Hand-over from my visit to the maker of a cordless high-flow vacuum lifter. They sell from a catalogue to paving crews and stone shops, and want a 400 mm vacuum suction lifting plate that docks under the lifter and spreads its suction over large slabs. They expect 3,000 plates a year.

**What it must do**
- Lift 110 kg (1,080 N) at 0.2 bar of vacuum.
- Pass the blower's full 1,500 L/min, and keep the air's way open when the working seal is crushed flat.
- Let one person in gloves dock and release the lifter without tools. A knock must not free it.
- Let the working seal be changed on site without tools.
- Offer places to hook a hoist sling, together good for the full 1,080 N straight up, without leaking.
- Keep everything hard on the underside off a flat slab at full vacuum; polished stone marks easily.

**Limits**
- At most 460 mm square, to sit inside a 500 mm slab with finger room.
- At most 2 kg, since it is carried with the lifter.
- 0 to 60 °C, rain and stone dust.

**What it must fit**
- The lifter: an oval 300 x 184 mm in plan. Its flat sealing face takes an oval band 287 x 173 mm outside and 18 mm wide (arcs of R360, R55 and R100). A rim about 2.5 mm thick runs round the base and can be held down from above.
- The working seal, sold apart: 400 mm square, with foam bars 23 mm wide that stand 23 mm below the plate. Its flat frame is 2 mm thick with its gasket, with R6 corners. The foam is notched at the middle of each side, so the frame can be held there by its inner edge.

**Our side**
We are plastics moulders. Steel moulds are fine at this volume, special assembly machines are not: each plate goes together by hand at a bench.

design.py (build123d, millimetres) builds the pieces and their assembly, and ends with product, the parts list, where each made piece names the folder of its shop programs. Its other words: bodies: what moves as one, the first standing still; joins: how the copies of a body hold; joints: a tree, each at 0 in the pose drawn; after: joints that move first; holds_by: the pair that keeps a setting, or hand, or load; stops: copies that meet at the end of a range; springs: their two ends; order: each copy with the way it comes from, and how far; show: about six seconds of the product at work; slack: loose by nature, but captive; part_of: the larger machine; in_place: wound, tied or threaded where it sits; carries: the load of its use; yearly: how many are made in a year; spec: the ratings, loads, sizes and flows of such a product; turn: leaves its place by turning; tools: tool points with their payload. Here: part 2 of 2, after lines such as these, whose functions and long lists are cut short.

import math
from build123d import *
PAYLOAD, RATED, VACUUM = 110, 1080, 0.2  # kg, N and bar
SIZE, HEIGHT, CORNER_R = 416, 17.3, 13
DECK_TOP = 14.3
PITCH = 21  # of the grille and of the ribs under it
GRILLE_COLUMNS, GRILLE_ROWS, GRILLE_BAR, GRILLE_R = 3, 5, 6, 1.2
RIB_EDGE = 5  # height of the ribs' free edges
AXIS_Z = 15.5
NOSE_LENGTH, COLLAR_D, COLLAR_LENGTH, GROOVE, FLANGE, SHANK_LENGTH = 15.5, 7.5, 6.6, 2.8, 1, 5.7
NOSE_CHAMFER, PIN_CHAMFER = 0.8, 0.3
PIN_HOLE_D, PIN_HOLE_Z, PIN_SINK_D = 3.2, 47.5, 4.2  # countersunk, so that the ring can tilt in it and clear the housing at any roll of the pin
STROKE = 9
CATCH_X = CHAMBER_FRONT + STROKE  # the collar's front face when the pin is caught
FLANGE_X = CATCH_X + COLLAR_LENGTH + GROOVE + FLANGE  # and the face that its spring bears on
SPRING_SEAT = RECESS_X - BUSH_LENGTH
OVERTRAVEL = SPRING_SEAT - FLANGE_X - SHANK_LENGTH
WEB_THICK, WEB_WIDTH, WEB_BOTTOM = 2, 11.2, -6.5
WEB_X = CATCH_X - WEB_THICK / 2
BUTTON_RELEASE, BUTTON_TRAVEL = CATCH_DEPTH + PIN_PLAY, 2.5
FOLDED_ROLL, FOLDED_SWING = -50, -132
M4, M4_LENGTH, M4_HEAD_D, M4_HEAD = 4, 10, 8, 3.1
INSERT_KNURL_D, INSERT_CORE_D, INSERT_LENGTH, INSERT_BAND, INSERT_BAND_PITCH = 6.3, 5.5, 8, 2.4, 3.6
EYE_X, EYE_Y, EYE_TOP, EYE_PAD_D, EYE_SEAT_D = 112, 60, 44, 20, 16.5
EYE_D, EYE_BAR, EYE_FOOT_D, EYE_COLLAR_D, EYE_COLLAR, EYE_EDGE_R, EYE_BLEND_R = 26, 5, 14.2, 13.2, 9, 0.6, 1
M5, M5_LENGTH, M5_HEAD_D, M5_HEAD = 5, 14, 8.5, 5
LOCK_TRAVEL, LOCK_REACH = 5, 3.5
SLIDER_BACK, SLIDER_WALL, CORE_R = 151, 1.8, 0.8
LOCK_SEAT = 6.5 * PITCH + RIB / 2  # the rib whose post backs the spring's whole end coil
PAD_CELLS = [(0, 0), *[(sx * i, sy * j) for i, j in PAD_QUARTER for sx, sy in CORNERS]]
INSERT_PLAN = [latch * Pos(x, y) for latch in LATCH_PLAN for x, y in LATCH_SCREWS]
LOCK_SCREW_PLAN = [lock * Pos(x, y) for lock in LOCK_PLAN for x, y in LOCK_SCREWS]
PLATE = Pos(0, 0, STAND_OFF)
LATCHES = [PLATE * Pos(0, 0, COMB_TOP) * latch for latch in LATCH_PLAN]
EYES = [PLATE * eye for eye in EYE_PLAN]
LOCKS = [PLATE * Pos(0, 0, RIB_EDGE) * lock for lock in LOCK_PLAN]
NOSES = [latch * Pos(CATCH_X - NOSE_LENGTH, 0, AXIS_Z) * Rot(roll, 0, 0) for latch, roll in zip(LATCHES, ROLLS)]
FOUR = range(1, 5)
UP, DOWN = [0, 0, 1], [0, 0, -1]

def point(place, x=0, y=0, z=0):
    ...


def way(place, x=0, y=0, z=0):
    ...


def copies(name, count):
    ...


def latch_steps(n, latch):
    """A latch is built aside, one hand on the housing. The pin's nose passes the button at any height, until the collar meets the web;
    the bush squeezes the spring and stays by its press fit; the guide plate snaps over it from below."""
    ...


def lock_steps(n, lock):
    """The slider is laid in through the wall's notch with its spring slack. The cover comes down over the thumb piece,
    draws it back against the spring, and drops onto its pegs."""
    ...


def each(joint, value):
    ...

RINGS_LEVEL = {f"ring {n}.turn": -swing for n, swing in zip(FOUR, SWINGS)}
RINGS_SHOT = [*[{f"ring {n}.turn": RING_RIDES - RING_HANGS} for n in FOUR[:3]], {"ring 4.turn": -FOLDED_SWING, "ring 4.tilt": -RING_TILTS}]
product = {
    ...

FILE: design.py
    "pieces": {
        "Body": {"folder": "body", "material": "PA6-GF30", "finish": "#3a3a3d plastic"},
        "Oval seal": {"folder": "oval_seal", "material": "foam", "finish": "black foam"},  # soft closed-cell EPDM sponge, ASTM D1056 grade 2A0
        "Latch housing": {"folder": "latch_housing", "material": "PA6-GF30", "finish": "black plastic"},
        "Latch pin": {"folder": "latch_pin", "material": "alloy steel 42CrMo4", "finish": "zinc steel"},  # quenched and tempered bar, about 30 HRC; red lacquer in the tail's three grooves
        "Guide bush": {"folder": "guide_bush", "material": "acetal (POM)", "finish": "black plastic"},
        "Guide plate": {"folder": "guide_plate", "material": "PA6-GF30", "finish": "black plastic"},
        "Release button": {"folder": "release_button", "material": "acetal (POM)", "finish": "black plastic"},
        "Pin spring": {"folder": "pin_spring", "material": "spring steel", "finish": "zinc steel"},
        "Button spring": {"folder": "button_spring", "material": "stainless steel 304", "finish": "stainless steel"},
        "Lock slider": {"folder": "lock_slider", "material": "acetal (POM)", "finish": "black plastic"},
        "Lock cover": {"folder": "lock_cover", "material": "PA6-GF30", "finish": "black plastic"},
        "Lock spring": {"folder": "lock_spring", "material": "stainless steel 304", "finish": "stainless steel"},
        "Pad": {"folder": "pad", "material": "rubber EPDM", "finish": "black rubber"},
        "Pull ring": {"bought": "split key ring 25 x 1.3", "material": "spring steel", "finish": "chrome", "grams": 1.5},
        "Eye nut": {"bought": "eye nut M5, ring 26 x 16, stainless A2", "material": "stainless steel 304", "finish": "chrome", "grams": 16,
                    "threads": [{"male": False, "d": M5, "pitch": 0.8, "from": [0, 0, 0], "to": [0, 0, EYE_COLLAR]}]},
        "Eye screw": {"bought": "ISO4762 M5x14", "finish": "stainless steel"},  # with a locking and sealing coat to DIN 267-27 on its thread
        "Eye sleeve": {"bought": "knurled compression limiter M5, 8 x 5.3 x 5, stainless A2", "material": "stainless steel 304", "finish": "stainless steel", "grams": 1.1},
        "Eye washer": {"bought": "extra wide washer ISO 7094 M5, stainless A2", "material": "stainless steel 304", "finish": "stainless steel", "grams": 3.6},
        "Sealing washer": {"bought": "EPDM sealing washer 8 x 11 x 1", "material": "rubber EPDM", "finish": "black rubber", "grams": 0.1},
        "Insert": {"bought": "knurled heat-set insert M4 x 8, 6.3 over the knurls", "material": "brass C360", "finish": "brass", "grams": 1.1,
                   "threads": [{"male": False, "d": M4, "pitch": 0.7, "from": [0, 0, 0], "to": [0, 0, -INSERT_LENGTH]}]},
        "Latch screw": {"bought": "ISO7045 M4x10", "finish": "blackened steel"},  # with a locking patch to DIN 267-28 on its thread
        "Lock screw": {"bought": "TAPPING 2.9x9.5", "finish": "stainless steel"},
    },
    "bodies": {
        "plate": ["Body-1"],
        **{f"pin {n}": [f"Latch pin-{n}"] for n in FOUR},
        **{f"button {n}": [f"Release button-{n}"] for n in FOUR},
        **{f"ring {n}": [f"Pull ring-{n}"] for n in FOUR},
        **{f"lock {n}": [f"Lock slider-{n}"] for n in FOUR},
    },
    "joins": [
        ["Oval seal-1", "Body-1", "glue"],
        *[[insert, "Body-1", "press"] for insert in copies("Insert", len(INSERT_PLAN))],  # melted in hot, and held by their knurls
        *[[sleeve, "Body-1", "press"] for sleeve in copies("Eye sleeve", 4)],
        *[[f"Guide bush-{n}", f"Latch housing-{n}", "press"] for n in FOUR],
        *[[f"Guide plate-{n}", f"Guide bush-{n}", "snap"] for n in FOUR],
        *[[pad, "Body-1", "press"] for pad in copies("Pad", len(PAD_CELLS))],
    ],
    "joints": [
        *[{"name": f"button {n}", "type": "slide", "on": "plate", "moves": f"button {n}", "at": point(latch, WEB_X, 0, AXIS_Z), "axis": DOWN,
           "range": [0, BUTTON_TRAVEL]} for n, latch in zip(FOUR, LATCHES)],
        *[{"name": f"pin {n}", "type": "turn-slide", "on": "plate", "moves": f"pin {n}", "at": point(latch, CATCH_X, 0, AXIS_Z), "axis": way(latch, x=-1),
           "range": {"slide": [-OVERTRAVEL, STROKE], "turn": [-180, 180]},
           "after": {f"button {n}": BUTTON_RELEASE, **ring},
           "holds_by": [f"Release button-{n}", f"Latch pin-{n}"]} for n, latch, ring in zip(FOUR, LATCHES, RINGS_SHOT)],
        *[{"name": f"ring {n}", "type": "ball", "on": f"pin {n}", "moves": f"ring {n}", "at": point(nose, PIN_HOLE_Z), "axis": way(nose, y=1),
           "slack": True} for n, nose in zip(FOUR, NOSES)],
        *[{"name": f"lock {n}", "type": "slide", "on": "plate", "moves": f"lock {n}", "at": point(lock, SLIDER_BACK), "axis": way(lock, x=-1),
           "range": [0, LOCK_TRAVEL]} for n, lock in zip(FOUR, LOCKS)],
    ],
    "stops": [stop for n in FOUR for stop in (
        {"joint": f"button {n}", "at": 0, "between": [f"Release button-{n}", f"Latch pin-{n}"]},
        {"joint": f"button {n}", "at": BUTTON_TRAVEL, "between": [f"Release button-{n}", "Body-1"]},
        {"joint": f"pin {n}.slide", "at": STROKE, "between": [f"Latch pin-{n}", f"Latch housing-{n}"]},
        {"joint": f"pin {n}.slide", "at": -OVERTRAVEL, "between": [f"Latch pin-{n}", f"Guide bush-{n}"]},
        {"joint": f"lock {n}", "at": 0, "between": [f"Lock slider-{n}", f"Lock cover-{n}"]},
        {"joint": f"lock {n}", "at": LOCK_TRAVEL, "between": [f"Lock slider-{n}", f"Lock cover-{n}"]})],
    "springs": [spring for n, latch, lock in zip(FOUR, LATCHES, LOCKS) for spring in (
        {"copy": f"Pin spring-{n}", "from": [f"pin {n}", point(latch, FLANGE_X, 0, AXIS_Z)], "to": ["plate", point(latch, SPRING_SEAT, 0, AXIS_Z)]},
        {"copy": f"Button spring-{n}", "from": ["plate", point(latch, WEB_X)], "to": [f"button {n}", point(latch, WEB_X, 0, AXIS_Z + WEB_BOTTOM)]},
        {"copy": f"Lock spring-{n}", "from": ["plate", point(lock, LOCK_SEAT)], "to": [f"lock {n}", point(lock, SLIDER_BACK)]})],
    "order": [
        {"put": ["Body-1"]},
        {"put": copies("Insert", len(INSERT_PLAN)), "from": UP, "travel": 15},
        {"put": copies("Eye sleeve", 4), "from": DOWN, "travel": 15},
        {"put": copies("Button spring", 4), "from": UP, "travel": 15},
        *[latch_steps(n, latch) for n, latch in zip(FOUR, LATCHES)],
        *[{"put": [f"@latch {n}"], "from": UP, "travel": 30} for n in FOUR],
        {"put": copies("Latch screw", len(INSERT_PLAN)), "from": UP, "travel": 30},
        {"put": copies("Pull ring", 4), "in_place": "threaded"},
        {"put": copies("Eye nut", 4), "from": UP, "travel": 30},
        {"put": copies("Sealing washer", 4), "from": DOWN, "travel": 15},
        {"put": copies("Eye washer", 4), "from": DOWN, "travel": 15},
        {"put": copies("Eye screw", 4), "from": DOWN, "travel": 25},
        *[step for n, lock in zip(FOUR, LOCKS) for step in lock_steps(n, lock)],
        {"put": copies("Lock screw", len(LOCK_SCREW_PLAN)), "from": DOWN, "travel": 20},
        {"put": copies("Pad", len(PAD_CELLS)), "from": DOWN, "travel": 15},
        {"put": ["Oval seal-1"], "from": UP, "travel": 30},
    ],
    "show": [
        {"move": {"ring 4.turn": -FOLDED_SWING, **each("lock {}", LOCK_TRAVEL)}, "seconds": 1.1},
        {"move": {**each("button {}", BUTTON_TRAVEL), **each("lock {}", 0)}, "seconds": 0.6},
        {"move": {**each("pin {}.slide", STROKE), **{joint: angle for ring in RINGS_SHOT for joint, angle in ring.items()}}, "seconds": 0.3},
        {"move": each("button {}", 0), "seconds": 1},
        {"move": RINGS_LEVEL, "seconds": 0.5},
        {"move": each("button {}", BUTTON_TRAVEL), "seconds": 0.3},
        {"move": each("pin {}.slide", STROKE - GROOVE / 2), "seconds": 0.2},
        {"move": {**each("pin {}.slide", 0), "pin 4.turn": FOLDED_ROLL, "ring 4.tilt": 0}, "seconds": 1.1},
        {"move": each("button {}", 0), "seconds": 0.3},
        {"move": {**each("ring {}.turn", 0), "pin 4.turn": 0}, "seconds": 0.9},
    ],
    "tools": [{"on": "Body-1", "at": [0, 0, 0], "payload_kg": PAYLOAD}],  # it grips through the working seal, which is sold apart from the plate
    "carries": [{"on": ["Body-1"], "newtons": RATED}],  # the load hangs on the vacuum under the whole deck
    "spec": {
        "size": [SIZE, SIZE, None],
        "grams": 1750,
        "loads": [*[{"on": f"Latch pin-{n}", "newtons": RATED / 4, "way": UP, "at": point(nose, NOSE_CHAMFER - STROKE)} for n, nose in zip(FOUR, NOSES)],
                  *[{"on": f"Eye nut-{n}", "newtons": RATED / 4, "way": UP, "at": point(eye, z=EYE_TOP - EYE_BAR)} for n, eye in zip(FOUR, EYES)]],
        "flows": [{"of": "air", "bar": VACUUM, "in": point(PLATE, PITCH, 0, RIB_EDGE + 1), "out": point(PLATE, PITCH, 0, DECK_TOP - 1), "bore": PITCH - GRILLE_BAR - 1}],
    },
}
